We fly inspection and mapping jobs from vans and carry the aircraft to the site by hand. We need a folding electric quadcopter that lifts our cameras and scanners.

1. Payload: 4 kg. Our payloads fasten with four M4 screws on an 18 x 24 mm rectangle, have necks up to 40 mm across and hang up to 200 mm below their mounting face. They need battery voltage, 24, 12 and 5 V, data and video. Changing one must take under a minute, without tools.
2. Mass with batteries, without payload: 8.15 kg.
3. Loaded hover: 24 minutes on no more than 1,800 W. For gusts, full thrust must be at least 1.6 times the loaded weight.
4. Energy: our chargers serve 12-cell lithium batteries, 45.6 V nominal. Crews change them by hand, and one failed battery must not bring the aircraft down.
5. Take-off: the turning propellers stay inside a circle of 1.7 m.
6. Transport: folded, it fits a case of 450 x 360 x 270 mm inside. Propellers, legs and payload may be packed separately. Arms and legs are set up without tools.
7. Weather: IP54, in air up to 45 °C.
8. Volume: 500 a year. Build cost: aim at 6,000 euro with batteries, tooling spread over three years.
9. We are a mid-sized maker of unmanned aircraft. We assemble in house and do some machining and printing. Regular suppliers cover composites, castings, mouldings, sheet metal, tube work, forgings, extrusions, springs, rubber, electronics and surface treatment.

# The design

**What the hover asks for**

At the mass target the aircraft takes off at 12.15 kg. My sum of the pieces comes to an estimated 13.16 kg, so I size with that: 129 N, or 32 N a rotor. Full thrust must exceed 1.6 x 129 = 206 N. I take 60 N a rotor, 240 N in all. That 60 N is the load case for every arm.

**22 inch propellers, because of the case**

A large disc saves power. The 1.7 m circle would admit four propellers of about 650 mm with 87 mm between their discs. Their arms would be about 352 mm from hinge to rotor. Folded beside the hull, they would make the aircraft 2 x (352 - 141 + 36) = 494 mm long, and the case has 450. With 22 inch propellers (559 mm) the arm is 301 mm and the folded length about 390. A 20 inch propeller would need about a tenth more power and cut the hover to some 22 minutes.

The rotors stand 646 mm apart across and 698 lengthwise, so the circle over the tips is 951 + 559 = 1,510 mm. The tips pass more than 40 mm from the hull's corners.

Ideal hover power at 32 N a rotor is about 236 W each, 945 W in all. The 1,800 W limit therefore allows an overall efficiency of 53%.

**Motors without gears**

An outrunner drives each propeller directly. Loaded hover needs about 4,100 rpm, or 429 rad/s. At 450 W a rotor the torque cannot exceed 450 / 429 = 1.05 N m, against the motor's rated 1.1. Full thrust comes at 5,600 rpm and takes an estimated 1.8 N m, which is the motor's peak. That point has no margin and needs a bench test.

Stator, winding and magnets are bought as a set. Base, bell and shaft are ours, with two 688 bearings. Thrust passes from a washer under the shaft through the outer rings to a lip in the base.

**Arms that fold flat round the hull**

Arms that swing down would hang more than 300 mm below their hinges, too deep for a 270 mm case. So they swing 130 degrees in plan, about vertical pins.

The vertical pin also spares the lock. Thrust makes 60 N x 0.301 m = 18 N m at the hinge, and the pin carries it. The two bushes, with centres 22 mm apart, take about 820 N each, a mean 20 MPa on 6 x 7 mm; the supplier must confirm that the polymer does not creep loose. In flight the lock sees mainly rotor torque: 1.8 N m / 31 mm = 58 N. With a horizontal pin it would see about 580 N. A sprung hook is enough, and a finger opens it. Its face is raked 5 degrees so that load cannot lift it.

Front and rear arms overlap when folded. The front tubes bend one way and the rear ones the other, so that their outer knees lie about 146 and 92 mm from the centreline. Rear arms fold first. This costs four kinds of tube. The fork, tongue and hook are the same above and below their middle, so one milled piece of each serves all four corners.

**Aluminium tubes, and what they cost in mass**

A bent carbon arm needs a lay-up mould for each of the four shapes and a cure for each of 2,000 arms a year. The cost aim decides for 25 x 1 mm 6061 tube, bent on a mandrel. At the sleeve's mouth, 257 mm from the rotor, thrust gives 15.4 N m on 435 mm³, or 35 MPa. Against some 95 MPa in fatigue for 6061-T6, strength is ample; mass and vibration are the price. Deck and payload plates are laser-cut aluminium for the same reason.

**A shallow box carries the loads, a moulded shell keeps the rain off**

Each hinge fork is a 37 mm high block between a 1.5 mm aluminium deck and a 2.5 mm belly of glass-filled nylon. The arm's 18 N m becomes a pair of about 490 N at its faces. The legs' anchors use the same box. Metal sleeves take the preload of the blocks' and anchors' screws where these pass plastic.

The shell and roof are ASA, with basic walls of 2 and 1.7 mm. Laminated hulls would need no steel moulds, but hand work on 500 a year defeats the cost aim. Moulding asks for draft, rounded inside corners and side slides for the vents and the slots of the hooks.

The pod housings and leg sockets are die-cast, at 2,000 a year each, the sockets in two hands. Their working faces, bores and screw holes are machined afterwards. Sheet parts are laser-cut, which needs no tooling.

**Two batteries side by side**

One large battery would be simpler, but its failure ends the flight. Two 12-cell packs of 365 Wh work in parallel, each with its own fuse and a switch that acts as an ideal diode. Loaded hover takes 1,800 / 45.6 = 39.5 A, and one pack's plug and protection board carry 100 A. Two 61 mm packs set the hull's width of 138 mm. They slide in from the tail onto blind-mating sockets, and a plunger holds each.

**Payload and legs**

Twelve silicone isolators rated at 0.4 kg carry 4.8 kg. That leaves 0.8 kg above the payload for the lower plate, receiver and shoe, which would weigh under 0.4 kg even without their cut-outs. Loose bolts through four of them catch the load if they tear. The payload stays screwed to a dovetail shoe that slides in with its plug; a sprung pin locks it and two toggles take up the play. Screwing each payload straight to the aircraft would need tools.

The shoe's underside is 56 mm below the belly, and the belly stands 285 mm up, which leaves 229 mm. Legs of that length cannot stay on in the case, so they pull out after a button is pressed. In a 3 g landing on four legs each takes 97 N. Over 163 mm that gives 15.8 N m on the 12 x 10 mm carbon tube, or 180 MPa; its supplier has to show a lay-up that bears this. The tube is straight, so it is bought.

**Wires and cooling**

Two 14 AWG leads and a CAN cable run inside each arm, past the hinge pin. A loop in the hull pays out 45 mm as the arm folds. Each motor's drive sits in its pod, screwed to the metal ceiling under the propeller's wash. The power and converter boards hang under the deck on posts, with thermal pads between. A fan draws air through filters in the nose and blows it out through the roof's sides near the tail.

**Assembly and service**

Deck, battery tray, bulkhead and avionics are built up on the bench and enter the shell from below. The hinge blocks follow, then the finished arms, the power boards, belly, legs and payload mount. Shelf and roof close the top. Propellers go on last, after the motor test. Four screws release a pod's cover and eight the roof.

**Check against the brief**

The model still has the present 365 Wh packs and the hull that fits them; the larger cells, the taller hull and any lightening called for below are not in it yet.

- Payload 4 kg: met in a steady hover by the isolators' rating. At full thrust they carry 1.86 times as much and in a 3 g landing three times, beyond their rating: stronger ones are needed unless the supplier allows such peaks, which is to be tested. Screw pattern: met, M4 on 18 x 24 mm. Voltages, data and video: met, all are wired to the payload's socket. Neck: met, 45 mm passes. Height: met, 229 mm. Change in a minute: to be tested, with a shoe of its own on each payload.
- Mass 8.15 kg: missed. The estimate is 9.16 kg. Carbon tubes, deck and payload plates would save only about 0.2 kg of it. I see no cheap cure for the other 0.8 kg, so before the hull's moulds are ordered the buyer must accept about 9.2 kg plus the weight of larger cells, or the whole aircraft must be made lighter.
- Hover: 730 Wh / 1,800 W gives 24.3 minutes, but only with the packs emptied and no reserve. After 24 minutes 10 Wh are left, or 20 seconds of hover, so with a safe landing the target is missed. The packs need larger cells, for 720 Wh plus a reserve in each on which the aircraft can land alone. They make packs and hull taller and heavier, so they must be chosen before either is tooled, and the autopilot starts down before it touches that reserve. The hover's power, with their weight and in 45 °C air, which adds about 5%, is still to be tested. Without payload I expect about 41 minutes.
- Thrust: met on paper with the present cells in 15 °C air, 240 / 129 = 1.86. The payload hangs 85 mm ahead of the rotors' middle. Even if the batteries behind did not balance it, the offset of 4 x 85 / 13.16 = 26 mm would leave about 1.7. A kilogram more of cells would lower these to 1.73 and about 1.6, so the ratio must be checked again with the cells chosen. At 45 °C the air is 9% thinner: 5,600 rpm then gives 1.69, or about 1.57 with the offset, so motors and blades must be made to stand some 5,900 rpm.
- Battery voltage and change by hand: met. Flight on one pack: hover current is covered, full thrust may not be. To be tested. So that a gust cannot trip the last pack, the autopilot lowers the drives' current limits when the other drops out, until all loads together stay under 100 A, or under what nearly empty cells can give; that leaves less thrust against gusts. Whether the limits fall before the pack trips is to be tested too.
- Circle: met, 1,510 mm.
- Case: met with the present packs, about 390 x 322 x 238 mm with the toggles thrown up. Whether the taller packs keep within the 32 mm left in height must be checked. With the propellers left on and folded it is 533 mm wide and does not fit.
- No tools for arms and legs: met. The propellers take four screws each.
- IP54: to be tested. Pods and packs are sealed, and the fan's openings have filters; the battery bay and hinges are only sheltered and drained. Spray can pass the hinges to the boards under the deck, which need a coating that the model lacks.
- 45 °C: to be tested. I expect the power board's copper to reach 87 °C at peak current. The cells' heating in their sealed packs is to be worked out against their limit, usually 60 °C.
- Cost: not costed; this is due before any moulds are ordered. Bent tube, moulded hull, cast pods and shared hinge pieces serve it.

One more weak spot: I expect an arm to ring at about 41 Hz on its hinge. That is below the 54 Hz of a hover without payload at the target mass, but every start passes through it. A tap test must confirm the frequency, and a run-up on the ground that passing through it does no harm.

design.py (build123d, millimetres) builds the pieces and their assembly, and ends with product, the parts list, where each made piece names the folder of its shop programs. Its other words: bodies: what moves as one, the first standing still; joins: how the copies of a body hold; joints: a tree, each at 0 in the pose drawn; stops: copies that meet at the end of a range; springs: their two ends; cables: drawn only; order: each copy with the way it comes from, and how far; show: about six seconds of the product at work; carries: the load of its use; yearly: how many are made in a year; spec: the ratings, loads, sizes and flows of such a product; drives: what moves each axis; tools: tool points with their payload; balances: it walks, flies, swims or balances. Part 1 of 4:

FILE: design.py
"""Folding industrial quadcopter: 22 inch propellers, two 12-cell packs, 4 kg on a damped belly mount."""

import functools
import math

from build123d import *


# Airframe. The nose points to -y; heights count from the underside of the belly.
BELLY_Z = 285
HALF_WIDTH, HALF_LENGTH = 69, 153
NOSE_HALF, FACET_Y, TAIL_Y = 43, -82, 143
WALL, BELLY_T, DRAFT = 2, 2.5, 0.6
ROOT_R, SHUT_OFF = 0.75, 3  # radius in the mouldings' inside corners; lean of a notch in which steel shuts on steel
SHROUD_H, SILL_H, CREASE_H, SEAM_H, ROOF_H = 43, 55, 86, 164, 185
ROOF_NOSE_H, ROOF_BROW, ROOF_WALL = 174, 2, 1.7
# Rows of the shell, outside and inside: height, how far the sides stand in, y of the nose
SKIN_ROWS = [(0, 0, -153), (74, 0.8, -152.2), (139, 1.4, -147), (148, 1.5, -148), (156, 1.6, -150), (SEAM_H, 1.6, -152)]
ROOM_ROWS = [(-1, 2, -151), (74, 2.8, -150.2), (139, 5, -145), (SEAM_H + 1, 5.9, -144.6)]
RIB_SLANT, POCKET_LEAN = 25, 2.3
SIDE_POCKETS = [(150, 82, 166), (70, 30, 163), (16, -44, 160)]  # y of the upper corners, height
GILLS = [(61, 29, 154), (-3, -42, 148)]  # y of the corner and of the forward end, height
GILL_FOOT_H, GILL_W = 94, 2.4
MESH_T, MESH_LAP, DRAIN_Y, DRAIN_MESH = 0.5, 2.5, HALF_LENGTH - 6, (38, 6.5)  # water-repellent mesh behind gills and drains
WELL_HALF, WELL_Y, WELL_R, WELL_HOLE_D, WELL_SEAL_T, WELL_SEAL_SEAT = 56, 103, 12, 19, 3, 2  # the recess for the packs' knobs, open to the tail
LIMITER_D = {3: 4.5, 4: 6}  # metal sleeves that take the screws' preload in the mouldings
BADGE_FRAME = [(138, 119), (138, 157), (102, 157)]
INTAKE = [(-91, 97), (-142, 91), (-138, 145), (-91, 155)]
OUTLET = [(104, SEAM_H - 1), (109, 169), (122, 173), (142, 169), (142.5, SEAM_H - 1)]
WINDOW_H, WINDOW_D, WINDOW_Y, BEZEL_D, BEZEL_SEAT = 145, 11, -148.5, 15, 13
ROOF_SCREWS = [(sx * x, y) for sx in (-1, 1) for x, y in ((28, -139.3), (58, -70), (58, 15), (58, 96))]
EAR_H, INSERT_D, INSERT_L, INSERT_HEAD_D, GATE_TAB = 157, 4, 5, 5.5, (5, 11, 3)
NOSE_SCOOP, SIDE_SCOOP = (128, 48, 28, 9), (57, 46, 38, 7)  # start, half width there and at the rim, rise
FINDER_Y, FINDER_HOLES, FINDER_EYE = 126, (33, 28), (20, 12)
SWITCH_H, SWITCH_D = 22, 8

# Arm hinge. In its frame the pin is the origin, x runs along the arm, and the arm folds toward +y.
HINGE_X, HINGE_Y, HINGE_H, ARM_ANGLE, FOLD = 105, 141, 21, 45, 130
MOUTH_X, FLANK_Y, HEEL_Y, FLANK_FLARE = 11, -38, 8, 22
BLOCK_H, BLOCK_BACK, BLOCK_FACE, BLOCK_HEEL, BLOCK_FLANK = 37, -33, 8, 5.5, -48.5
BLOCK_SCREWS, CATCH_PIVOT = [(-14, -21), (-25, -9)], (-22, -35)
FORK_BACK, FORK_GAP, WIRE_BORE, BLOCK_WINDOW, BLOCK_WINDOW_Y = -7, 31.2, 17, (30, 22), -12.5
ARM_Y, SLEEVE_AF, SLEEVE_FROM, SLEEVE_TO, KNUCKLE_R = -15, 29, 12, 44, 6.7
STOP_Y = -24  # the knuckle turns clear of the fork's back, and the open stop bears only beyond this
LEDGE_X, LEDGE_Y, TUBE_PIN_X = 2, -33, 18
HINGE_PIN_D, BUSH_D, CATCH_PIN_D, PIN_PLAY, PIN_THREAD = 6, 8, 5, 0.03, 9
BUSH_GRIP, BUSH_PRESS, CATCH_PIN_GRIP, LEAD_IN = 0.02, 0.03, 0.03, 0.5
CATCH_T, CATCH_SLOT, CATCH_LIFT, CATCH_RELIEF = 8, 8.4, 10, 1.35
HOOK_RAKE, HOOK_PLAY, LEDGE_GROOVE = 5, 0.1, 4  # the load runs from the ledge's tip through the catch's pivot and cannot lift it
CATCH_SLOT_BACK, CATCH_SLOT_FLOOR, CATCH_HUB_X, CATCH_TAIL_X, CATCH_SPRING_Y, CATCH_POCKET_D = -29, -30, -26.2, -23, -44, 6.2
CATCH_SPRING = dict(wire=0.8, outer=5.8, active_coils=5, free_length=11.5, fitted_length=8.7)  # 16 N, 9 from the pivot: 4 N at the tab

# Arms and pods. In a pod's frame the rotor axis is z, and x points outward.
ROTOR_X, ROTOR_Y, ARM_RISE = 323, 349, 47
TUBE_D, TUBE_WALL, TUBE_BEND_R, TUBE_KNEES, GLUE_GAP = 25, 1, 75, (66, 178), 0.2
POD_SWING = {"front": 15, "rear": -10}  # of the tube's outer end against its root
POD_D, POD_H, POD_AXIS, POD_WALL, POD_CEILING, POD_DRAFT, COVER_T = 68, 31, 15, 1.8, 28.6, 1, 2.5
CLAMP_AF, CLAMP_BORE, CLAMP_END, TUBE_END, COVER_END, CLAMP_SLIT = 30, TUBE_D + 0.1, -85, -42, -40, 2
NECK_ROWS = [(-54, 15), (-47, 15.6), (-40, 17.4), (-33, 20.2), (-24, 23.5)]  # x, half width
CLAMP_LUGS, LUG_Z, LUG_R, LUG_HALF, CROSS_SCREW_X, CROSS_SEAT = (-78, -55), -4, 4.5, 6, -65, CLAMP_AF / 2 + 0.8
COVER_SCREWS = [(28 * math.cos(math.radians(a)), 28 * math.sin(math.radians(a))) for a in (52, 128, -128, -52)]
COVER_THREAD, LOCK_HOLE_D, CROSS_HOLE_D = 8, 3.1, 3.2
POD_GASKET_T, COVER_FACE, COVER_STOP_R = 1.5, COVER_T - 0.75, 2.3  # stops on the cover limit the foam's squeeze
GASKET_TONGUE = [(COVER_END + 0.3, 10.3), (-29, 14.5)]  # x, half width: it follows the cover into the neck
PHASE_SLOT, PHASE_PITCH, PHASE_LEAD_D, POD_PLUG_D, POD_PLUG_T, PLUG_SQUEEZE = (13, 5), 3.8, 3.2, 13, 1.5, 0.5  # 14 AWG leads
LENS_ARC, LENS_TOP, LENS_R = 38, 23, 35.3
GATE_POCKET = (0.6, 6)  # depth and width of the notch in a pod's housing that takes the vestige of the cover's gate
LIGHT_X, LIGHT_SIZE, LIGHT_T, LIGHT_Z, LIGHT_LEAD = 26, (24, 15), 1.6, 12.5, (0, -5.2)
FIN_X, FIN_LENGTH, FIN_ROOT, FIN_TIP, FIN_FLARE = 19, 50, (14, 21), (10, 17), 2
DRIVE_D, DRIVE_TOP, DRIVE_T, DRIVE_SCREW_Y, PHASE_HOLE_X, DRIVE_SOCKET_X = 46, 24.5, 11, 19.5, -26.5, -27
LEADS = {"red": (3.2, -3.4, 2), "black": (3.2, 3.4, 2), "grey": (3, 0, -0.2), "brown": (1.8, 0, -4)}  # in an arm: diameter, across, up
SPIGOT_D, SPIGOT_H, DRAIN_D, DRAIN_R, GUTTER_DEPTH = 15.97, 2, 3, 30.5, 0.8  # the motor's pilot, and the drains under it

# Motor; heights count from the underside of its base
MOTOR_PCD, MOTOR_RIM_H, MOTOR_RIM_ID, MOTOR_FLOOR = 32, 17.5, 64.6, 6
MOTOR_GROOVE = (4.5, 6, 0.7)  # from, to, depth
MOTOR_PAD_D, MOTOR_WEB, PHASE_HOLE_D = 40, 2, 11
VENT_COUNT, VENT_PITCH, VENT_W, VENT_DEPTH = 9, 5.5, 1.5, 7
PORT_Z, PORT_H, PORT_ARC, PORT_CUTTER = 12, 2, 5, 12
BEARING_ID, BEARING_OD, BEARING_W, BEARING_Z = 8, 16, 5, (3, 26.5)  # 688
TOWER_D, TOWER_H, TOWER_FOOT_D, TOWER_LIP_D = 22, 33, 26, 14
STATOR_D, STATOR_H, STATOR_Z, SLOTS, POLES = 61.2, 14, 17.5, 24, 28
RING_Z, RING_ID, RING_NOTCH = (18.3, 33), 65, (0.5, 1.4)  # notch: deep, high
BELL_TOP, BELL_ID, BELL_PLATE, BELL_BOSS_D, BELL_BOSS_TOP = 40, 62.6, 2, 29, 45.5
BELL_SLOTS, BELL_SLOT_Z, BELL_SLOT_H, BELL_SLOT_ARC = 8, 34.5, 3, 22
SHAFT_SEAT_D, SHAFT_HEAD_D, SHAFT_SHOULDER, SHAFT_THREAD = 10, 12, 32.1, 9
# Diameter and upper end of each ground seat: the shaft slides through both bearings and is bonded under the wave washer's preload, the bell is pressed on
SHAFT_SEATS = [(BEARING_ID - 0.02, SHAFT_SHOULDER), (SHAFT_SEAT_D + 0.03, BELL_BOSS_TOP)]
TOWER_BORES = (BEARING_OD + 0.02, BEARING_OD - 0.01)  # the lower bearing is bonded; the upper passes its seat and is pressed into its own

TOP_RPM, BLADE_SLEEVE_D = 5600, 6
PROP_R, PROP_PITCH, BLADE_PIVOT, BLADE_ROOT_R, BLADE_ROOT_T, BLADE_FOLD = 279.5, 178, 21, 9, 7, 97.5
BLADE_ROWS = [(34, 17.6, 6.6), (46, 21, 6), (62, 37, 5.4), (86, 52, 4.8), (125, 50, 4), (180, 39, 3), (240, 27, 2.1), (268, 19, 1.6), (PROP_R, 9, 1)]  # radius, chord, thickness
HUB_T, HUB_PCD, HUB_R, HUB_END_R, HUB_GAP, HUB_POST_D = 2.5, 22, 15.5, 8, 8, 6
BLADE_WASHER = (14, BLADE_SLEEVE_D + 0.2, (HUB_GAP - BLADE_ROOT_T) / 2)  # outside, bore, fitted height
PROP_ANGLES = (-30, 33, -30, 33)
STOW_BLADE, STOW_VEER = 92, {"front": 34, "rear": -2}  # folded blades lie so far outside their arm

# Legs. In a leg's frame the knee is the origin, z runs down the leg, and the button is on +x.
KNEE_X, LEG_Y, KNEE_H, LEG_SPLAY, LEG_HEADING = 90, 63, 16, 35, 51
FLANGE_T, FLANGE_SCREWS = 4, [(-11.5, -10), (11.5, -10), (5, 14), (-5, 14)]
DRIVER_FLAT_D, DRIVER_FLAT_X = 7, 14.3  # spot face on the barrel, on which the driver's hole is started
STUB_D, BARREL_D, BARREL_END, PLUG_D, PLUG_TOP, PLUG_END = 20, 23, 36, 15, 13, 61
FLUTES, FLUTE_D, FLUTE_R, PLUG_HOLLOW = 8, 4, 10.3, 20
LEG_D, LEG_ID, LEG_TOP, FOOT_D, FOOT_H, FOOT_EDGE = 12, 10, 38, 24, 25, 4
BUTTON_FROM, BUTTON_TO, BUTTON_W, BUTTON_GAP, BUTTON_T, BUTTON_SCREW_Z = 9, 24, 13, 2, 6.5, 19
SLIDE_T, SLIDE_W, KEYHOLE_D, KEYHOLE_X, STUD_D, STUD_NECK = 3, 11.5, 8.8, BUTTON_GAP, 8, 4.5
BUTTON_POCKET_D, BUTTON_SINK_D, BUTTON_HOLE_D, BUTTON_SCREW_SINK, STUD_UNDER = 4.6, 5.4, 3.2, 2.5, BUTTON_FROM - 0.2
STUD_TIP_D, STUD_CONE, BARREL_FLOOR, SEAT_BORE = 4.2, 17, -2, 9
BUTTON_SPRING = dict(wire=0.4, outer=4.2, active_coils=3.5, free_length=6.8, fitted_length=5)
ANCHOR_X, ANCHOR_T, ANCHOR_W, ANCHOR_THREAD = 59, 7.9, 30, 8
ANCHOR_SCREW_X, ANCHOR_LOWER_Y, ANCHOR_UPPER_Y = 3.5, 6, 11  # two screws into the belly and two into the deck

# Payload mount
MOUNT_Y, MOUNT_T, HANGER_L, ISOLATOR_L, ISOLATOR_D = -85, 2.5, 21, 13, 14
HANGERS = [(sx * 36, MOUNT_Y + sy * 20) for sx in (-1, 1) for sy in (-1, 1)]
ISOLATORS = [(sx * x, sy * y) for sx in (-1, 1) for sy in (-1, 1) for x, y in ((55, 38), (38, 55), (37, 37))]
KEEPERS, KEEPER_PLAY, KEEPER_WASHER = ISOLATORS[2::3], 3, (9, 3.2, 0.8)  # bolts through four isolators catch the load if these tear
MOUNT_HALF, MOUNT_END, LOBE_R = 52, 55, 9
RECEIVER_W, RECEIVER_L, RECEIVER_H, RECEIVER_WEB = 52, 66, 11.5, 2
RECEIVER_SCREWS = [(sx * 22.5, sy * 26) for sx in (-1, 1) for sy in (-1, 1)]
DOVETAIL_W, DOVETAIL_H, SHOE_PLAY, SHOE_LAND, SHOE_H = 38, 4, 0.1, 0.5, 17
NOSE_L, NOSE_IN, NOSE_CHAMFER, FLARE_L, FLARE_OUT = 12, 2.7, 1.5, 5, 2  # lead-ins of shoe and receiver
WING_T, WING_HALF, WING_KNEE, WING_TIP, WING_WINDOW = 3.2, 15, 31, (43.5, 4.5), (26, 14, 20)  # window: x, size
JAW_W, JAW_BOTTOM, JAW_H, JAW_T, JAW_LIP, JAW_REACH, JAW_TRAVEL = 20, -13.5, 13, 6.5, 1.9, 15.5, 3.5
JAW_SCREW_Y, JAW_SCREW_Z, JAW_HOLE_D = 6, -7, 4.2
JAW_PIN_D, JAW_PIN_L, JAW_PIN_Z, JAW_PIN_FIT = 4, 20, -8.6, 0.03
SHOE_HOLE_D, SHOE_HOLE_L = 4.6, 6.5  # through to the window; the pin finds it while a loaded shoe hangs low in its dovetail
PAYLOAD_HOLES = (18, 24)  # for a gimbal's neck, which may be 45 across between the toggles
PLUG_SIZE, PLUG_SCREWS, PLUG_SINK, PLUG_LEAD, CONTACTS = (20, 14, 8), [(-6, 24), (6, 24)], 2.4, (0, 27), (16, 1.5, 4.5)  # the payload's plug
JAW_POCKET_D, JAW_POCKET = 5.5, 4
JAW_SPRING = dict(wire=0.45, outer=5.2, active_coils=4, free_length=10, fitted_length=JAW_POCKET + JAW_TRAVEL)
TOGGLE_PIVOT, TOGGLE_REACH, TOGGLE_SWING, BAIL_HALF = (55, -1.5), (-19.5, -19.5), 188, 9.5
TOE_X, TOE_R, TOE_DEPTH, BAIL_PRELOAD, LEVER_SWING = 40, 1.5, 0.7, 0.3, 60  # the toe lies 0.9 past the bail's line

# Inside the airframe
DECK_H, DECK_T = BELLY_T + BLOCK_H, 1.5
DECK_TOP = DECK_H + DECK_T
TAIL_POSTS = [(-33.5, 112), (33.5, 112)]
PACK_X, PACK_W, PACK_FRONT, PACK_L, PACK_FLOOR, PACK_H, PACK_WALL, PACK_PLUG_H = 32, 61, -32, 190, 56, 98, 1.5, 84
TRAY_Y, TRAY_HALF, TRAY_SCREWS = (-30, 138), 64.5, [(sx * 32, y) for sx in (-1, 1) for y in (-20, 90)]
BULKHEAD_Y, BULKHEAD_HALF, BULKHEAD_FLANGE, BULKHEAD_T, BULKHEAD_SCREW_X = -36, 59, 17, 1.5, 44
GASKET_T, GASKET_SEAT, SHELF_T, FILTER_T, OUTLET_FILTER_H = 1.5, 0.8, 1, 3, 10
PLUNGER_Y, PLUNGER_LIFT, LATCH_HOLE_D, GRIP_L = 130, 4, 6.2, 12
HANDLE_WINDOW, HANDLE_WALL, HANDLE_RIM, PACK_VENT = (36, 15), 2, 4.5, (10, 60)
STACK_Y, STACK_SIZE, MONITOR_H = 101, (55, 168, 88), 42  # 7 stay free above the cells, which swell as they age
POWER_Y, POWER_SIZE, POWER_HOLES = 14, (112, 116), (100, 44)
POWER_PAD, POWER_PAD_X = (20, 60), 35  # a thermal pad behind each row of switches
CONVERTER_Y, CONVERTER_SIZE, CONVERTER_HOLES, THERMAL_PAD = -109, (60, 74), (50, 66), (38, 46, -117)  # pad: size, y
SUPPLY_H, SUPPLY_SIZE, SUPPLY_HOLES = 119, (102, 28), (94, 20)
SUPPLY_PLUGS, SUPPLY_INLET = [(13.5 + 24.4 * k, 9.3) for k in (-1, 0, 1)], (44, 0)  # autopilot A and B, radio
BOARD_T, BOARD_GAP, CLINCH_D = 2, 6, 4.2
PILOT_Y, PILOT_HOLES, PILOT_MOUNT, PILOT_THREAD, MODULE_HOLES = -103, (46, 40), 8, 3.5, (28, 28)
RADIO_H, RADIO_HOLES = 80, (58, 40)
GNSS_Y, GNSS_SCREWS = (-108, 70), [(-16, -16), (16, 16)]
FAN_Y, FAN_SCREWS, CAMERA_SCREWS = -70, [(-12, 12), (12, -12)], [(-6, -135), (6, -135)]
LEAD_Y, WINDOW_R = -64, 6
LEAD_RUN, LEAD_CROSSING = [(LEAD_Y, 70)], [(LEAD_Y + 7, 85), (LEAD_Y, 52)]  # y and height of a pack's lead on its way down to the deck
CABLE_WINDOWS = [((0, LEAD_Y), (50, 14)), ((-47, -84), (16, 26)), ((47, -84), (16, 26))]  # in the deck: centre, size
GNSS_LEADS, GNSS_LEAD_D, ANTENNA_LEADS = [(-34, -100), (-28, -62)], 12, [(-46, -112), (46, -112)]
SOCKET_SIZE, SOCKET_SCREW_X, SOCKET_SEAL, SOCKET_SEAL_T = (28, 11), 21, (58, 24), 6
PACK_TERMINALS, TERMINAL_Y, ARM_PLUG_X, ARM_SIGNAL = (15, 29), -36, 47, (47, 32)  # where leads plug into the power board
CONTROL_PLUG, FINDER_PLUG, BUTTON_PLUG, FLIGHT_PLUG = (-47, 14), (-10, 65), (5, 66), (20, 37)
FEED_PLUG_X, PAYLOAD_PLUG_X, ENABLE_PLUG_Y = -10, 8, -93  # and into the converter board

CORNERS = [(-1, -1), (1, -1), (1, 1), (-1, 1)]  # front right, front left, rear left, rear right
PITCH = {2: 0.4, 2.5: 0.45, 3: 0.5, 4: 0.7, 8: 1.25}
CLEARANCE = {2: 2.4, 2.5: 2.9, 3: 3.4, 4: 4.5}
ON_BASE = (Align.CENTER, Align.CENTER, Align.MIN)
FROM_CORNER = (Align.MIN, Align.MIN, Align.MIN)


def sin(degrees):
    return math.sin(math.radians(degrees))


def cos(degrees):
    return math.cos(math.radians(degrees))


def tan(degrees):
    return math.tan(math.radians(degrees))


def level(z):
    return Plane.XY.offset(z)


def grid(size, y=0):
    """The four corners of a hole pattern."""
    return [(sx * size[0] / 2, y + sy * size[1] / 2) for sx, sy in CORNERS]


def polar(diameter, count, start=0):
    return [(diameter / 2 * cos(start + k * 360 / count), diameter / 2 * sin(start + k * 360 / count)) for k in range(count)]


def outline(points, radii=0):
    """A closed face through the points, each corner rounded by its radius."""
    corners = [(Vector(point), radii[k] if isinstance(radii, list) else radii) for k, point in enumerate(points)]
    if sum(a[0] * b[1] - b[0] * a[1] for a, b in zip(points, points[1:] + points[:1])) < 0:
        corners.reverse()
    rounds = []
    for k, (corner, radius) in enumerate(corners):
        back, on = (corners[k - 1][0] - corner).normalized(), (corners[(k + 1) % len(corners)][0] - corner).normalized()
        half = back.get_angle(on) / 2
        crown = corner + (back + on).normalized() * (radius / sin(half) - radius) if radius else None
        rounds.append((corner + back * (radius / tan(half)), crown, corner + on * (radius / tan(half))))
    edges = []
    for (start, crown, end), following in zip(rounds, rounds[1:] + rounds[:1]):
        edges += [Edge.make_three_point_arc(start, crown, end)] if crown else []
        edges.append(Edge.make_line(end, following[0]))
    return Face(Wire(edges))


def rounded_box(size, radius, centre=(0, 0)):
    return outline([(centre[0] + x, y) for x, y in grid(size, centre[1])], radius)


def turned(points):
    """A solid of revolution about z through (radius, z) points."""
    with BuildPart() as part:
        revolve(Plane.XZ * outline(points), Axis.Z)
    return part.part


def inside_corners(part):
    """The edges at which a moulding's walls meet in a sharp inside corner."""
    sides = {}
    for face in part.faces():
        for edge in face.edges():
            sides.setdefault(edge, []).append((face.normal_at(edge @ 0.5), edge % 0.5))
    return ShapeList(edge for edge, ((normal, heading), *others) in sides.items() if others and normal.cross(others[0][0]).dot(heading) < -sin(50))


def blind_thread(d, depth):
    """(radius, depth) of a tapped hole from the drill's point to the mouth; it is drilled two pitches deeper than it is tapped."""
    core, floor = (d - PITCH[d]) / 2, depth + 2 * PITCH[d]
    return [(0, floor + 0.6 * core), (core, floor), (core, depth), (d / 2, depth), (d / 2, 0)]


def ring(outer, inner, length, z=0):
    with BuildPart() as part:
        with BuildSketch(level(z)):
            Circle(outer / 2)
            Circle(inner / 2, mode=Mode.SUBTRACT)
        extrude(amount=length)
    return part.part


def lead_in(diameter):
    """The chamfer at the mouth of a bore that runs down from z = 0."""
    return turned([(0, -LEAD_IN - 1), (diameter / 2 - 1, -LEAD_IN - 1), (diameter / 2 + LEAD_IN, 0), (0, 0)])


def hinge_frame(sx, sy):
    """At two corners z points down, so that the same block, root and catch serve all four."""
    return Plane((sx * HINGE_X, sy * HINGE_Y, HINGE_H), x_dir=(sx * cos(ARM_ANGLE), sy * sin(ARM_ANGLE), 0), z_dir=(0, 0, -sx * sy))


def on_hinge(corner, points):
    """Points of a hinge's frame in the plan of the airframe."""
    return [tuple(hinge_frame(*corner).from_local_coords(point))[:2] for point in points]


def on_hinges(*points):
    return [point for corner in CORNERS for point in on_hinge(corner, points)]


def flank(x, inset=0):
    """y of the shroud's flared flank at x, in the hinge's frame."""
    return FLANK_Y - (MOUTH_X - x) * tan(FLANK_FLARE) + inset / cos(FLANK_FLARE)


ANCHOR_SCREWS, ANCHOR_TOPS = ([(sx * (ANCHOR_X + ANCHOR_SCREW_X), sy * LEG_Y + side * y) for sx, sy in CORNERS for side in (-1, 1)] for y in (ANCHOR_LOWER_Y, ANCHOR_UPPER_Y))
BULKHEAD_SCREWS = [(sx * BULKHEAD_SCREW_X, BULKHEAD_Y - BULKHEAD_FLANGE + 5) for sx in (-1, 1)]
GATED_EARS = ROOF_SCREWS[2::4]
SHELF_H = SEAM_H + GASKET_SEAT
SHELF_TOP = SHELF_H + SHELF_T


# ---------------------------------------------------------------- Airframe


def body_plan(inset, nose_y, tail_y, tail_cut=0):
    """The body seen from above: straight sides, two facets and the nose."""
    slant = math.degrees(math.atan2(HALF_WIDTH - NOSE_HALF, HALF_LENGTH + FACET_Y))
    side = HALF_WIDTH - inset
    facet_y = FACET_Y + inset * tan(slant / 2)
    half = [(side - (facet_y - nose_y) * tan(slant), nose_y), (side, facet_y)]
    half += [(side, tail_y - 4 * tail_cut), (side - tail_cut, tail_y)] if tail_cut else [(side, tail_y)]
    radii = [max(9 - inset, 3), 20] + ([10, 4] if tail_cut else [0])
    return outline(half + [(-x, y) for x, y in half[::-1]], radii + radii[::-1])


def body_form(rows, tail_y):
    with BuildPart() as part:
        loft([level(h) * body_plan(inset, nose_y, tail_y - h * tan(DRAFT)) for h, inset, nose_y in rows], ruled=True)
    return part.part


def shroud_plan(corner, inset):
    root = -70
    points = [(MOUTH_X - inset, HEEL_Y - inset), (MOUTH_X - inset, flank(MOUTH_X - inset, inset)), (root, flank(root, inset)), (root, HEEL_Y - inset)]
    return outline(on_hinge(corner, points), [8 - inset, 0 if inset else 1.5, 0, 0])


@functools.cache
def skin():
    """The outer body with its four hinge shrouds; shell and belly are cut from it."""
    with BuildPart() as part:
        add(body_form(SKIN_ROWS, HALF_LENGTH))
        for corner in CORNERS:
            extrude(shroud_plan(corner, 0), SHROUD_H, taper=DRAFT)
        with BuildSketch(Plane.YZ):
            Polygon((TAIL_Y, SHROUD_H), (200, SHROUD_H), (200, 200), (TAIL_Y - 1.6, 200), align=None)
        extrude(amount=130, both=True, mode=Mode.SUBTRACT)
        fillet(inside_corners(part.part), ROOT_R)
    return part.part


def shroud_mouth(corner):
    """The opening through which an arm swings."""
    mouth = [(FORK_BACK - 2.5, -20), (6, FLANK_Y + 1.4), (16, FLANK_Y + 1.4), (16, 13), (FORK_BACK - 2.5, 13)]
    with BuildPart() as part:
        extrude(level(-1) * outline(on_hinge(corner, mouth)), DECK_TOP + 1, taper=DRAFT)
    return part.part


@functools.cache
def shell_room():
    """The hollow of the shell, with the mouths of the shrouds and the packs' doorway."""
    with BuildPart() as part:
        add(body_form(ROOM_ROWS, HALF_LENGTH - WALL))
        with BuildSketch(Plane.YZ):
            Polygon((TAIL_Y - WALL, DECK_TOP), (200, DECK_TOP), (200, SILL_H), (TAIL_Y - WALL - 0.3, SILL_H), align=None)
        extrude(amount=130, both=True, mode=Mode.SUBTRACT)
        fillet(edges().filter_by_position(Axis.Z, DECK_TOP - 0.1, DECK_TOP + 0.1).sort_by(Axis.Y)[-1], ROOT_R)
        for corner in CORNERS:
            with BuildPart():
                extrude(level(-1) * shroud_plan(corner, WALL), DECK_TOP + 1)
                draft(faces().filter_by(Plane.XY, reverse=True), level(-1), DRAFT)
                fillet(edges().group_by(Axis.Z)[-1], ROOT_R)
            add(shroud_mouth(corner))
    return part.part


def under_belly(lift):
    """All that lies below the belly's underside, which sweeps up at the nose and along both sides."""
    with BuildPart() as part:
        with Locations((0, 0, lift - 30)):
            Box(340, 460, 30, align=ON_BASE)
        for (start, wide, narrow, rise), rim, turn in ((NOSE_SCOOP, HALF_LENGTH, -90), (SIDE_SCOOP, HALF_WIDTH, 0), (SIDE_SCOOP, HALF_WIDTH, 180)):
            sections = []
            for share in (0, 1.2):
                x, half = start + (rim - start) * share, wide + (narrow - wide) * share
                sections.append(Pos(0, 0, lift + rise * share) * Rot(0, 0, turn) * outline([(x, -half), (rim + 12, -half), (rim + 12, half), (x, half)]))
            loft(sections, ruled=True)
    return part.part


def side_plane(x):
    """Looks in at the left side; the sketch's x is the airframe's y, and its y the height."""
    return Plane.YZ.offset(x)


@functools.cache
def side_details():
    """What is sunk into the left side: three slanted pockets, two gills, the badge's frame and the intake."""
    floor_x = HALF_WIDTH - CREASE_H * tan(DRAFT)
    floor = Plane((floor_x, 0, CREASE_H), x_dir=(0, 1, 0), z_dir=(cos(POCKET_LEAN), 0, sin(POCKET_LEAN)))
    with BuildPart() as part:
        for rear, front, top in SIDE_POCKETS:
            rise = top - CREASE_H - 5
            run = (rise + 4) * tan(RIB_SLANT)
            rear_run = 0 if rear > TAIL_Y else run
            points = [(rear - 4, rise), (front + 2, rise - 1), (front + 2 - run, -4), (rear - 4 - rear_run, -4)]
            extrude(floor * outline(points), 3.2, taper=-40)
        for corner, front, top in GILLS:
            run, web = (top - GILL_FOOT_H) * tan(RIB_SLANT), GILL_W / cos(RIB_SLANT)
            inner = corner - web - GILL_W * tan(RIB_SLANT)
            points = [(corner, top), (front, top - 1), (front, top - 1 - GILL_W), (inner, top - GILL_W), (corner - run - web, GILL_FOOT_H), (corner - run, GILL_FOOT_H)]
            extrude(side_plane(62) * outline(points, [4, 0, 0, 1.6, 0, 0]), 8, taper=-1)
        (rear, low), (_, high), (front, _) = [(y, h - CREASE_H) for y, h in BADGE_FRAME]
        frame = [(rear, low), (rear, high), (front, high), (front, high - 1.6), (rear - 1.6, high - 1.6), (rear - 1.6, low)]
        extrude(floor.offset(-0.5) * outline(frame), 2, taper=-3)
        extrude(side_plane(36) * outline(INTAKE, [3, 3, 8, 3]), 36, taper=-1.5)
    return part.part


def catch_notch(corner):
    """The slot in a shroud's flank through which the catch's tab stands."""
    (x0, y0), (x1, y1) = on_hinge(corner, [(-5.5, flank(-5.5, 3)), (MOUTH_X + 3, flank(MOUTH_X + 3, 3))])
    plane = Plane(((x0 + x1) / 2 + corner[0] * 0.5, y0 - corner[1] * 3, HINGE_H), x_dir=(1, 0, 0), z_dir=(0, corner[1], 0))
    with BuildPart() as part:
        with BuildSketch(plane):
            Rectangle(abs(x1 - x0) + 1, CATCH_SLOT + 0.2)
        extrude(amount=24, taper=-1)
    return part.part


def brow_pockets():
    """They core the thick brow out from above."""
    with BuildPart() as part:
        for sx in (-1, 1):
            rows = [(WINDOW_H + 10, -147.8, -146.7, 1.1, 37), (SEAM_H + 1, -150, -146.4, 0.8, 38)]
            loft([level(h) * outline([(sx * near, front), (sx * far, front), (sx * far, back), (sx * near, back)]) for h, front, back, near, far in rows], ruled=True)
    return part.part


def roof_ears():
    """Ears for the roof's threaded inserts. The middle pair have a tab for the gate, whose vestige stays clear of the shelf."""
    with BuildPart() as ear:
        with BuildSketch(level(SEAM_H)):
            Circle(4.1)
            Rectangle(6.6, 3, align=(Align.MIN, Align.CENTER))
        extrude(amount=EAR_H - SEAM_H, taper=1)
    with BuildPart() as tabs:
        with BuildSketch(level(SEAM_H)):
            with Locations(*GATED_EARS):
                RectangleRounded(*GATE_TAB[:2], 1, align=(Align.CENTER, Align.MIN))
        extrude(amount=-GATE_TAB[2], taper=1)
    return [Pos(x, y) * Rot(0, 0, -90 if y < FACET_Y else 90 - math.copysign(90, x)) * ear.part for x, y in ROOF_SCREWS] + [tabs.part]


def shell_holes():
    """For the roof's inserts, the limiters of root blocks and legs, the window and the power button."""
    with BuildPart() as part:
        with BuildSketch(level(EAR_H - 1)):
            with Locations(*ROOF_SCREWS):
                Circle(INSERT_D / 2)
        extrude(amount=10)
        with BuildSketch(level(DECK_H)):
            with Locations(*on_hinges(*BLOCK_SCREWS, CATCH_PIVOT)):
                Circle(LIMITER_D[3] / 2)
            with Locations(*on_hinges((0, 0))):
                Circle(LIMITER_D[4] / 2)
        extrude(amount=5)
        with BuildSketch(Plane.YZ):
            with Locations(*[(sy * LEG_Y + y, KNEE_H + z) for sy in (-1, 1) for y, z in FLANGE_SCREWS]):
                Circle(LIMITER_D[3] / 2)
        extrude(amount=HALF_WIDTH + 1, both=True)
        add(Plane((0, WINDOW_Y + 8, WINDOW_H), z_dir=(0, -1, 0)) * turned([(0, 0), (BEZEL_SEAT / 2 + 0.04, 0), (BEZEL_SEAT / 2 + 0.12, 8), (BEZEL_D / 2 + 0.3, 8), (BEZEL_D / 2 + 2, 13), (0, 13)]))
        with Locations(Plane.XZ.offset(-HALF_LENGTH)):
            with Locations((0, SWITCH_H)):
                Cylinder(SWITCH_D / 2 + 0.1, 10)
    return part.part


@functools.cache
def make_shell():
    window_seat = Plane((0, WINDOW_Y, WINDOW_H), z_dir=(0, -1, 0)) * turned([(0, -2.5), (BEZEL_D / 2 + 1.2, -2.5), (BEZEL_D / 2 + 0.3, 0), (0, 0)])
    with BuildPart() as part:
        add([skin(), window_seat])
        add(shell_room(), mode=Mode.SUBTRACT)
        add(roof_ears())
        add([under_belly(BELLY_T), side_details(), side_details().mirror(Plane.YZ), brow_pockets(), *[catch_notch(corner) for corner in CORNERS]], mode=Mode.SUBTRACT)
        add(shell_holes(), mode=Mode.SUBTRACT)
    return part.part


def roof_form(wall):
    """The roof's outside, or with a wall its hollow. It slopes down toward the nose."""
    rows = [(SEAM_H - 1, wall), (ROOF_H + 1, wall + 0.55)] if wall else [(SEAM_H, 0), (ROOF_H - 1.6, 0.4), (ROOF_H, 1.8)]
    crease, slope = FACET_Y + 8, (ROOF_H - ROOF_NOSE_H) / (HALF_LENGTH + FACET_Y + 8)
    with BuildPart() as part:
        loft([level(h) * body_plan(inset, inset - HALF_LENGTH - ROOF_BROW, HALF_LENGTH - inset, 5) for h, inset in rows], ruled=True)
        above = [(crease, ROOF_H - wall), (200, ROOF_H - wall), (200, 200), (crease - 100, 200), (crease - 100, ROOF_H - wall - 100 * slope)]
        extrude(Plane.YZ * outline(above, [15 if wall else 0, 0, 0, 0, 0]), 80, both=True, mode=Mode.SUBTRACT)
    return part.part


def roof_well(wall):
    """The recess in which fingers reach the packs' knobs, or with a wall its outside. It has a floor, and drains over the tail."""
    with BuildPart() as part:
        with BuildSketch(level(SHELF_TOP + WELL_SEAL_SEAT + ROOF_WALL - wall)):
            with Locations((0, WELL_Y - wall)):
                RectangleRounded(2 * (WELL_HALF + wall), 100, WELL_R + wall, align=(Align.CENTER, Align.MIN))
        extrude(amount=25, taper=-1)
        fillet(edges().group_by(Axis.Z)[0], ROOT_R + wall)
    return part.part


@functools.cache
def make_roof():
    top = ROOF_H - SHELF_TOP
    with BuildPart() as bosses:  # wells for the screws and the packs' plungers
        with Locations(*[(x, y, SHELF_TOP) for x, y in ROOF_SCREWS]):
            Cone(4.7, 5, top, align=ON_BASE)
        add(roof_well(ROOF_WALL))
        add(roof_form(0.8), mode=Mode.INTERSECT)
    with BuildPart() as part:
        add(roof_form(0))
        add(roof_form(ROOF_WALL), mode=Mode.SUBTRACT)
        fillet(inside_corners(part.part), ROOT_R)
        extrude(Plane.YZ * outline(OUTLET), 80, both=True, mode=Mode.SUBTRACT)
        add(bosses.part)
        fillet(inside_corners(part.part), ROOT_R)
        with Locations(*[(x, y, SHELF_TOP) for x, y in ROOF_SCREWS]):
            add(turned([(0, -1), (CLEARANCE[3] / 2, -1), (CLEARANCE[3] / 2, WALL), (3.2, WALL), (3.5, top + 1), (0, top + 1)]), mode=Mode.SUBTRACT)
        add(roof_well(0), mode=Mode.SUBTRACT)
        with Locations(*[(sx * PACK_X, PLUNGER_Y, SHELF_TOP) for sx in (-1, 1)]):
            Cylinder(WELL_HOLE_D / 2, top, align=ON_BASE, mode=Mode.SUBTRACT)
    return part.part


PAYLOAD_LEAD, PAYLOAD_LEAD_D = (0, -40), 16  # hole in the belly, which the leads' plugs pass
BELLY_LIMITERS = on_hinges(*BLOCK_SCREWS, CATCH_PIVOT) + ANCHOR_SCREWS + HANGERS + TAIL_POSTS


@functools.cache
def make_belly():
    with BuildPart() as part:
        add(skin())
        add(under_belly(BELLY_T), mode=Mode.INTERSECT)
        add(under_belly(0), mode=Mode.SUBTRACT)
        # Stiffening ribs
        with BuildSketch(level(BELLY_T)):
            with Locations((-20, -10), (20, -10)):
                Rectangle(1.6, 216)
            with Locations(*[(0, y) for y in (-92, -26, 30, 88)]):
                Rectangle(108, 1.6)
        extrude(amount=3, taper=2)
        with BuildSketch():
            with Locations(*grid(FINDER_HOLES, FINDER_Y)):
                Circle(CLEARANCE[3] / 2)
            with Locations(*BELLY_LIMITERS):
                Circle(LIMITER_D[3] / 2)
            with Locations(*on_hinges((0, 0))):
                Circle(LIMITER_D[4] / 2)
            with Locations(PAYLOAD_LEAD):
                Circle(PAYLOAD_LEAD_D / 2)
            with Locations((0, FINDER_Y)):
                RectangleRounded(*FINDER_EYE, 2)
            with Locations((0, DRAIN_Y), (12, DRAIN_Y), (-12, DRAIN_Y)):
                SlotOverall(8, 2.5)  # drains
        extrude(amount=BELLY_T, mode=Mode.SUBTRACT)
    return part.part


def make_window_bezel():
    outer, seat, bore = BEZEL_D / 2, BEZEL_SEAT / 2, WINDOW_D / 2
    with BuildPart() as part:
        add(turned([(bore - 1, -3.5), (seat - 0.3, -3.5), (seat, -3.2), (seat, 0), (outer, 0), (outer, 1), (outer - 0.5, 1.5), (bore, 1.5), (bore, -0.5), (bore - 1, -0.5)]))
    return part.part


def make_window():
    with BuildPart() as part:
        Cylinder(WINDOW_D / 2 - 0.05, 1.5, align=ON_BASE)
    return part.part


# ---------------------------------------------------------------- Arm hinge


def root_block_plan():
    points = [(BLOCK_FACE, BLOCK_HEEL), (BLOCK_BACK, BLOCK_HEEL), (BLOCK_BACK, BLOCK_FLANK), (-23, BLOCK_FLANK), (BLOCK_FACE, flank(BLOCK_FACE, WALL + 1))]
    return outline(points, [5.5, 3, 2, 3, 1])


def catch_slot_plan():
    return Plane.XZ.offset(-CATCH_SLOT_FLOOR) * rounded_box((28, CATCH_SLOT), 2.2, (CATCH_SLOT_BACK + 14, 0))


def block_window_plan():
    return Plane.YZ.offset(FORK_BACK) * rounded_box(BLOCK_WINDOW, 5.5, (BLOCK_WINDOW_Y, 0))


@functools.cache
def make_root_block():
    """The fork of an arm's hinge, the same above and below its middle."""
    with BuildPart() as part:
        extrude(root_block_plan(), BLOCK_H / 2, both=True)
        with Locations((FORK_BACK, -50, -FORK_GAP / 2)):
            Box(20, 60, FORK_GAP, align=FROM_CORNER, mode=Mode.SUBTRACT)
        lip, cheek = BLOCK_FACE - LEAD_IN, FORK_GAP / 2
        extrude(Plane.XZ * outline([(lip, -cheek), (lip + 1, -cheek - 1), (lip + 1, cheek + 1), (lip, cheek)]), 50, both=True, mode=Mode.SUBTRACT)
        extrude(catch_slot_plan(), 20, mode=Mode.SUBTRACT)
        extrude(block_window_plan(), BLOCK_BACK - FORK_BACK, mode=Mode.SUBTRACT)
        with BuildSketch(Plane.YZ.offset(CATCH_TAIL_X - CATCH_SPRING["fitted_length"])):
            with Locations((CATCH_SPRING_Y, 0)):
                Circle(CATCH_POCKET_D / 2)
        extrude(amount=8, mode=Mode.SUBTRACT)
        Hole(HINGE_PIN_D / 2)
        with Locations(CATCH_PIVOT):
            Hole((CATCH_PIN_D - CATCH_PIN_GRIP) / 2)
        with Locations(*BLOCK_SCREWS):
            Hole(1.5)
    return part.part


def knuckle_lean(y):
    """The angle between the fork's back and a face that meets it at y and runs out on the knuckle."""
    return math.degrees(math.acos(KNUCKLE_R / math.hypot(FORK_BACK, y)) - math.atan2(abs(y), -FORK_BACK))


def arm_root_plan():
    """The far end of the tongue's back is the open stop, the flat beside the knuckle the folded stop, and the ledge takes the catch. Only the sleeve shows."""
    near, far = ARM_Y + SLEEVE_AF / 2, ARM_Y - SLEEVE_AF / 2
    back, facing = 180 - knuckle_lean(STOP_Y), 180 + knuckle_lean(BLOCK_HEEL) - FOLD
    flat_end = (KNUCKLE_R - near * sin(facing)) / cos(facing)
    reach, middle = KNUCKLE_R / cos((back - facing) / 2), (back + facing) / 2
    crown = (reach * cos(middle), reach * sin(middle))
    points = [crown, (FORK_BACK, STOP_Y), (FORK_BACK, LEDGE_Y + 3), (FORK_BACK + 5, LEDGE_Y), (LEDGE_X, LEDGE_Y), (LEDGE_X, far), (SLEEVE_TO, far), (SLEEVE_TO, near), (flat_end, near)]
    return outline(points, [KNUCKLE_R, 0, 0, 0, 0, 0, 0, 0, 6.5])


def sleeve_bevels():
    """The ends (y, z) of the four bevels that make the sleeve an octagon, clockwise seen from its mouth."""
    corner = SLEEVE_AF / 2 / cos(22.5)
    return [[(ARM_Y + corner * cos(angle + side), corner * sin(angle + side)) for side in (22.5, -22.5)] for angle in (45, -45, -135, 135)]


LEDGE_FRAME = Pos(LEDGE_X, LEDGE_Y) * Rot(0, 0, HOOK_RAKE)  # at the ledge's tip; y runs in along its raked face
LEDGE_DEPTH = (ARM_Y - SLEEVE_AF / 2 - LEDGE_Y) / cos(HOOK_RAKE)


@functools.cache
def make_arm_root():
    with BuildPart() as part:
        extrude(arm_root_plan(), SLEEVE_AF / 2, both=True)
        with Locations(LEDGE_FRAME * Pos(0, LEDGE_DEPTH)):
            Box(LEDGE_GROOVE, 10, 2 * SLEEVE_AF, align=(Align.MIN, Align.MAX, Align.CENTER), mode=Mode.SUBTRACT)
        with BuildSketch(Plane.YZ.offset(SLEEVE_FROM)):
            with Locations((ARM_Y, 0)):
                Rectangle(60, 60)
                Rectangle(SLEEVE_AF, SLEEVE_AF, rotation=45, mode=Mode.SUBTRACT)
        extrude(amount=SLEEVE_TO - SLEEVE_FROM, mode=Mode.SUBTRACT)
        with Locations(Plane.YZ.offset(SLEEVE_TO)):
            with Locations((ARM_Y, 0)):
                CounterBoreHole(WIRE_BORE / 2, (TUBE_D + GLUE_GAP) / 2, SLEEVE_TO - SLEEVE_FROM - 1)
                add(lead_in(TUBE_D + GLUE_GAP), mode=Mode.SUBTRACT)
        Hole(BUSH_D / 2)
        with Locations(Plane.XZ):
            with Locations((TUBE_PIN_X, 0)):
                Cylinder(LOCK_HOLE_D / 2, 6, align=ON_BASE, mode=Mode.SUBTRACT)
    return part.part


def pin(diameter, thread):
    """A pin as long as the root block, tapped for a screw at each end."""
    r, end = diameter / 2, BLOCK_H / 2
    upper = [(x, end - depth) for x, depth in blind_thread(thread, PIN_THREAD)] + [(r - 0.3, end), (r, end - 0.3)]
    return turned(upper + [(x, -z) for x, z in upper[::-1]])


def make_hinge_pin():
    with BuildPart() as part:
        add(pin(HINGE_PIN_D - PIN_PLAY, 4))
    return part.part


def make_catch_pin():
    with BuildPart() as part:
        add(pin(CATCH_PIN_D, 3))
    return part.part


def make_hinge_bush():
    """Flanged friction bush 6 x 8 x 8, flange 12 x 1. Pressing it in closes its bore, which is then tight on the pin: the pair has no play, and its 1.5 N m hold a folded arm."""
    bore, seat = (HINGE_PIN_D - PIN_PLAY - BUSH_GRIP + BUSH_PRESS) / 2, (BUSH_D + BUSH_PRESS) / 2
    with BuildPart() as part:
        add(turned([(bore, -7), (seat, -7), (seat, 0), (6, 0), (6, 1 - LEAD_IN), (6 - LEAD_IN, 1), (bore + 0.3, 1), (bore, 0.7)]))
    return part.part


def make_root_cable_bush():
    """Lines the leads' way through an arm's root; their plugs for the pod, 11.5 across corners at most, pass it."""
    r, length = (WIRE_BORE - GLUE_GAP) / 2, SLEEVE_FROM + 1 - FORK_BACK
    with BuildPart() as part:
        revolve(Plane.XZ * outline([(r - 1.2, 0), (r, 0), (r, length), (r - 1.2, length)], [0.8, 0.3, 0.3, 0.8]), Axis.Z)
    return part.part


def make_pod_cable_bush():
    """Slit rubber that is laid round the leads and seals the pod against its tube; a hole without a lead keeps its skin."""
    with BuildPart() as part:
        with BuildSketch(Plane.YZ):
            Circle(WIRE_BORE / 2 + 0.2)
            for diameter, across, up in LEADS.values():
                with Locations((across, up)):
                    Circle(diameter / 2, mode=Mode.SUBTRACT)
        extrude(amount=4)
    return part.part


def catch_plan():
    """A pawl about its pivot: the hub stops on the block and the tail takes the spring, then shank, hook with its lead-in, and tab.
    Only the tab shows; its outer face lies along the arm, so that it slides into the shroud's notch with its block."""
    (x, y), face = CATCH_PIVOT, LEDGE_X + HOOK_PLAY
    shank, hook, back, heel, tab = LEDGE_Y, ARM_Y - SLEEVE_AF / 2 - 0.3, y + 4.5, CATCH_SPRING_Y - 3.2, flank(14, -4.5)
    points = [(CATCH_HUB_X, back), (CATCH_HUB_X, y - 3), (CATCH_TAIL_X, y - 5.2), (CATCH_TAIL_X, heel), (CATCH_TAIL_X + 3, heel), (x + 7, shank - 4.6), (-1.5, shank - 4.6), (-1.5, tab), (14, tab),
              (14, shank - 2), (7, hook - 2.4), (LEDGE_X + 1.6, hook), (face - (hook - shank) * tan(HOOK_RAKE), hook), (face, shank), (x + 7, shank), (x + 3, back)]
    with BuildSketch() as sketch:
        add(outline(points, [1, 2, CATCH_RELIEF, 0.3, 1, 4, CATCH_RELIEF, 1.2, 1.5, 1, 0, 0.5, 0.3, 0, 4, 3]))
        with Locations((face - CATCH_RELIEF * cos(HOOK_RAKE), shank - CATCH_RELIEF * sin(HOOK_RAKE))):
            Circle(CATCH_RELIEF, mode=Mode.SUBTRACT)
    return Pos(-x, -y) * sketch.sketch


@functools.cache
def make_catch():
    with BuildPart() as part:
        extrude(catch_plan(), CATCH_T / 2, both=True)
        Hole((CATCH_PIN_D + PIN_PLAY) / 2)
    return part.part


def coil(spring):
    return ring(spring["outer"], spring["outer"] - 2 * spring["wire"], spring["fitted_length"])


def make_catch_spring():
    with BuildPart() as part:
        add(coil(CATCH_SPRING))
    return part.part

# ---------------------------------------------------------------- Arm tube and pod


def pod_frame(end, hand=1):
    """The pod's frame in the hinge's frame; hand is -1 where the hinge's z points down."""
    centre = hinge_frame(1, -1).to_local_coords(Vector(ROTOR_X, -ROTOR_Y, HINGE_H))
    return Plane((centre.X, centre.Y, hand * (ARM_RISE - POD_AXIS)), x_dir=(cos(POD_SWING[end]), sin(POD_SWING[end]), 0), z_dir=(0, 0, hand))


def tube_corners(end, hand=1):
    """The ends and knees of a tube's centre line, in the hinge's frame."""
    pod = pod_frame(end, hand)
    tip = pod.from_local_coords((TUBE_END, 0, POD_AXIS))
    knee = tip - pod.x_dir * ((tip.X - TUBE_KNEES[1]) / pod.x_dir.X)
    return [Vector(SLEEVE_FROM + 1, ARM_Y, 0), Vector(TUBE_KNEES[0], ARM_Y, 0), knee, tip]


@functools.cache
def tube_path(end, hand=1):
    with BuildLine() as path:
        FilletPolyline(*tube_corners(end, hand), radius=TUBE_BEND_R)
    return path.wire()


@functools.cache
def arm_tube(end):
    """With its pod it rings at 46 Hz on a rigid root and at about 41 on its hinge, under the 54 Hz of the lightest hover."""
    pod = pod_frame(end)
    with BuildPart() as part:
        with BuildSketch(Plane.YZ.offset(SLEEVE_FROM + 1)):
            with Locations((ARM_Y, 0)):
                Circle(TUBE_D / 2)
                Circle(TUBE_D / 2 - TUBE_WALL, mode=Mode.SUBTRACT)
        sweep(path=tube_path(end))
        with Locations(Plane.XZ):
            with Locations((TUBE_PIN_X, 0)):
                Cylinder(LOCK_HOLE_D / 2, 6, align=ON_BASE, mode=Mode.SUBTRACT)
        with Locations(Plane(pod.from_local_coords((CROSS_SCREW_X, 0, POD_AXIS)), z_dir=pod.y_dir)):
            Cylinder(CROSS_HOLE_D / 2, 30, mode=Mode.SUBTRACT)
    return part.part


def make_front_left_tube():
    with BuildPart() as part:
        add(arm_tube("front"))
    return part.part


def make_front_right_tube():
    with BuildPart() as part:
        mirror(arm_tube("front"), Plane.XY)
    return part.part


def make_rear_right_tube():
    with BuildPart() as part:
        add(arm_tube("rear"))
    return part.part


def make_rear_left_tube():
    with BuildPart() as part:
        mirror(arm_tube("rear"), Plane.XY)
    return part.part


def neck_section(x, half):
    """The clamp's octagon, which widens toward the pod; its sides are drafted from the middle."""
    high, flat = CLAMP_AF / 2, CLAMP_AF / 2 * tan(22.5)
    side = half - flat * tan(1.5)
    right = [(half - high + flat, -high), (side, -flat), (half, 0), (side, flat), (half - high + flat, high)]
    return Plane.YZ.offset(x) * Pos(0, POD_AXIS) * outline(right + [(-y, z) for y, z in right[::-1]])


@functools.cache
def pod_skin():
    """The outer body of a pod; housing and cover are cut from it."""
    r = POD_D / 2
    with BuildPart() as part:
        add(turned([(0, 0), (r - 0.7, 0), (r - (POD_AXIS - 0.5) * tan(POD_DRAFT), 0.5), (r, POD_AXIS), (r - (POD_H - POD_AXIS) * tan(POD_DRAFT), POD_H), (0, POD_H)]))
        loft([neck_section(x, half) for x, half in [(CLAMP_END, CLAMP_AF / 2)] + NECK_ROWS], ruled=True)
    return part.part


def lens_window(grow=0):
    """The notch in the pod's rim that the lens fills."""
    half, lean = POD_D / 2 * sin(LENS_ARC) + grow, (LENS_TOP + grow + 1) * tan(SHUT_OFF)
    with BuildPart() as part:
        extrude(Plane.YZ.offset(20) * outline([(-half, -1), (half, -1), (half - lean, LENS_TOP + grow), (lean - half, LENS_TOP + grow)], [0, 0, 1, 1]), 20)
    return part.part


def pod_room():
    """The hollow for drive and light, open below, with four posts for the cover's screws."""
    with BuildPart() as part:
        with BuildSketch(level(-1)):
            Circle(POD_D / 2 - POD_WALL - 0.1)
        extrude(amount=POD_CEILING + 1, taper=1.5)
        with BuildSketch(level(-1)):
            with Locations((COVER_END + 2.5, 0)):
                RectangleRounded(20, 21, 4, align=(Align.MIN, Align.CENTER))
        extrude(amount=POD_CEILING + 1, taper=1.5)
        with BuildSketch(level(-1)):
            for x, y in COVER_SCREWS:
                with Locations(Pos(x * 1.15, y * 1.15) * Rot(0, 0, math.degrees(math.atan2(y, x)))):
                    SlotOverall(14, 5.6)
        extrude(amount=POD_CEILING + 2, taper=-1.5, mode=Mode.SUBTRACT)
        fillet(edges().group_by(Axis.Z)[-1], 0.8)
    return part.part


@functools.cache
def pod_casting(stock=0):
    """The housing without its bore; in the die it has stock on the motor's seat and pilot."""
    r, spigot, top = POD_D / 2, SPIGOT_D / 2 + stock, POD_H + SPIGOT_H + stock
    with BuildPart() as part:
        add(pod_skin())
        if stock:
            add(turned([(0, POD_H), (rim := r - (POD_H - POD_AXIS) * tan(POD_DRAFT), POD_H), (rim - 0.02, POD_H + stock), (0, POD_H + stock)]))
        for start in (LENS_ARC + 5, -115):
            rib = Plane.XZ * outline([(r - 1, POD_AXIS - 2), (r + 2.3, POD_AXIS - 0.8), (r + 2.4, POD_AXIS), (r + 2.3, POD_AXIS + 0.8), (r - 1, POD_AXIS + 2)])
            revolve(Rot(0, 0, start) * rib, Axis.Z, 115 - LENS_ARC - 5)
        with Locations(Plane.XZ):
            with Locations((CROSS_SCREW_X, POD_AXIS)):
                Cylinder(3, 2 * CROSS_SEAT)
        for x in CLAMP_LUGS:
            with BuildPart(mode=Mode.PRIVATE) as lug:
                with BuildSketch(Plane.XZ):
                    with Locations((x, LUG_Z)):
                        Circle(LUG_R)
                    Polygon((x - LUG_R, LUG_Z), (x + LUG_R, LUG_Z), (x + LUG_R + 1.5, 1), (x - LUG_R - 1.5, 1), align=None)
                extrude(amount=LUG_HALF, both=True)
                extrude(Plane.YZ * outline([(-LUG_HALF, 1), (0.25 - LUG_HALF, -9), (LUG_HALF - 0.25, -9), (LUG_HALF, 1)]), CLAMP_END, mode=Mode.INTERSECT)
            add(lug.part)
        with Locations((COVER_END, -40, -1)):
            Box(80, 80, COVER_T + 1, align=FROM_CORNER, mode=Mode.SUBTRACT)
        with BuildSketch(level(-1)):
            with Locations((COVER_END, 0)):
                RectangleRounded(2 * GATE_POCKET[0], GATE_POCKET[1], 0.5)
        extrude(amount=COVER_T + 1, mode=Mode.SUBTRACT)
        add([pod_room(), lens_window()], mode=Mode.SUBTRACT)
        # The clamp's slit
        extrude(Plane.YZ.offset(CLAMP_END - 1) * outline([(-CLAMP_SLIT / 2 - 0.3, -10), (CLAMP_SLIT / 2 + 0.3, -10), (CLAMP_SLIT / 2 - 0.2, 5), (0.2 - CLAMP_SLIT / 2, 5)]), TUBE_END - CLAMP_END - 3, mode=Mode.SUBTRACT)
        # Two pads lead the drive's loss, some 5 W in a hover, into the housing in the propeller's wash; the motor's pilot
        with BuildSketch(level(POD_CEILING)):
            with Locations((0, -DRIVE_SCREW_Y), (0, DRIVE_SCREW_Y)):
                SlotOverall(14, 6.5)
        extrude(amount=DRIVE_TOP - POD_CEILING, taper=5)
        add(turned([(0, POD_H), (spigot, POD_H), *([(spigot - 0.1, top)] if stock else [(spigot, top - LEAD_IN), (spigot - LEAD_IN, top)]), (0, top)]))
        with BuildSketch(level(POD_CEILING)):
            Circle(POD_PLUG_D / 2)
            with Locations((PHASE_HOLE_X, 0)):
                SlotOverall(*PHASE_SLOT, rotation=90)
        extrude(amount=7, taper=2, mode=Mode.SUBTRACT)
    return part.part


@functools.cache
def make_pod_housing():
    with BuildPart() as part:
        add(pod_casting())
        with Locations(Plane.YZ.offset(CLAMP_END)):
            with Locations((0, POD_AXIS)):
                Cylinder(CLAMP_BORE / 2, TUBE_END - CLAMP_END, align=ON_BASE, mode=Mode.SUBTRACT)
                Cylinder(WIRE_BORE / 2, -CLAMP_END - 30, align=ON_BASE, mode=Mode.SUBTRACT)
        add(Plane((CLAMP_END, 0, POD_AXIS), z_dir=(-1, 0, 0)) * lead_in(CLAMP_BORE), mode=Mode.SUBTRACT)
        # Gutters lead rain out from under the motor
        with BuildSketch(level(POD_H)):
            with PolarLocations(DRAIN_R + 3, 4):
                SlotCenterToCenter(8, DRAIN_D)
        extrude(amount=-GUTTER_DEPTH, mode=Mode.SUBTRACT)
        with BuildSketch(Plane.XZ):
            with Locations(*[(x, LUG_Z) for x in CLAMP_LUGS]):
                Circle(CLEARANCE[3] / 2)
            with Locations((CROSS_SCREW_X, POD_AXIS)):
                Circle(1.5)
        extrude(amount=CROSS_SEAT, both=True, mode=Mode.SUBTRACT)
        with BuildSketch(level(POD_CEILING)):
            with Locations(*polar(MOTOR_PCD, 4, 45)):
                Circle(CLEARANCE[4] / 2)
        extrude(amount=POD_H - POD_CEILING, mode=Mode.SUBTRACT)
        with BuildSketch(level(DRIVE_TOP)):
            with Locations((0, -DRIVE_SCREW_Y), (0, DRIVE_SCREW_Y)):
                Circle(1.25)
        extrude(amount=POD_H - DRIVE_TOP, mode=Mode.SUBTRACT)
        with Locations(*[(x, y, COVER_T) for x, y in COVER_SCREWS]):
            add(turned([(0, 0), *blind_thread(2.5, COVER_THREAD)]), mode=Mode.SUBTRACT)
    return part.part


def pod_cover():
    with BuildPart() as part:
        add(pod_skin())
        with Locations((COVER_END + 0.2, -40, 0)):
            Box(80, 80, COVER_FACE, align=FROM_CORNER, mode=Mode.INTERSECT)
        with Locations(*[(x, y, COVER_FACE) for x, y in COVER_SCREWS]):
            Cylinder(COVER_STOP_R, COVER_T - COVER_FACE, align=ON_BASE)
        with Locations(*COVER_SCREWS):
            Cylinder(CLEARANCE[2.5] / 2, COVER_T, align=ON_BASE, mode=Mode.SUBTRACT)
            Cylinder(2.5, 0.8, align=ON_BASE, mode=Mode.SUBTRACT)
    return part.part


def make_rear_pod_cover():
    with BuildPart() as part:
        add(pod_cover())
    return part.part


def fin_form(wall):
    with BuildPart() as part:
        for z, (length, width), shift in ((0.5 + 2 * wall, FIN_ROOT, 0), (wall - FIN_LENGTH, FIN_TIP, 1.5)):
            with BuildSketch(level(z)):
                with Locations((FIN_X + shift, 0)):
                    Rectangle(length - 2 * wall, width - 2 * wall)
                chamfer(vertices(), 2.5 - wall)
        loft(ruled=True)
        if wall:
            fillet(edges().group_by(Axis.Z)[0], ROOT_R)
    return part.part


def make_front_pod_cover():
    """With the hollow fin that houses a link antenna."""
    with BuildPart() as part:
        add([pod_cover(), fin_form(0)])
        for z, flare in ((0.1, FIN_FLARE), (-1.5 * FIN_FLARE, -0.4)):
            with BuildSketch(level(z)):
                with Locations((FIN_X, 0)):
                    Rectangle(FIN_ROOT[0] + 2 * flare, FIN_ROOT[1] + 2 * flare)
                chamfer(vertices(), 2.5 + 0.6 * flare)
        loft(ruled=True)
        with BuildPart() as gusset:
            extrude(Plane.XZ * outline([(-8, 0.5), (FIN_X - 4, 0.5), (FIN_X - 4, -13)]), 1, both=True)
            extrude(Plane.YZ * outline([(-1, 0.5), (1, 0.5), (0.7, -13), (-0.7, -13)]), FIN_X, both=True, mode=Mode.INTERSECT)
        fillet(inside_corners(part.part).filter_by_position(Axis.Z, -0.1, 0.1), ROOT_R)
        add(fin_form(1.5), mode=Mode.SUBTRACT)
    return part.part
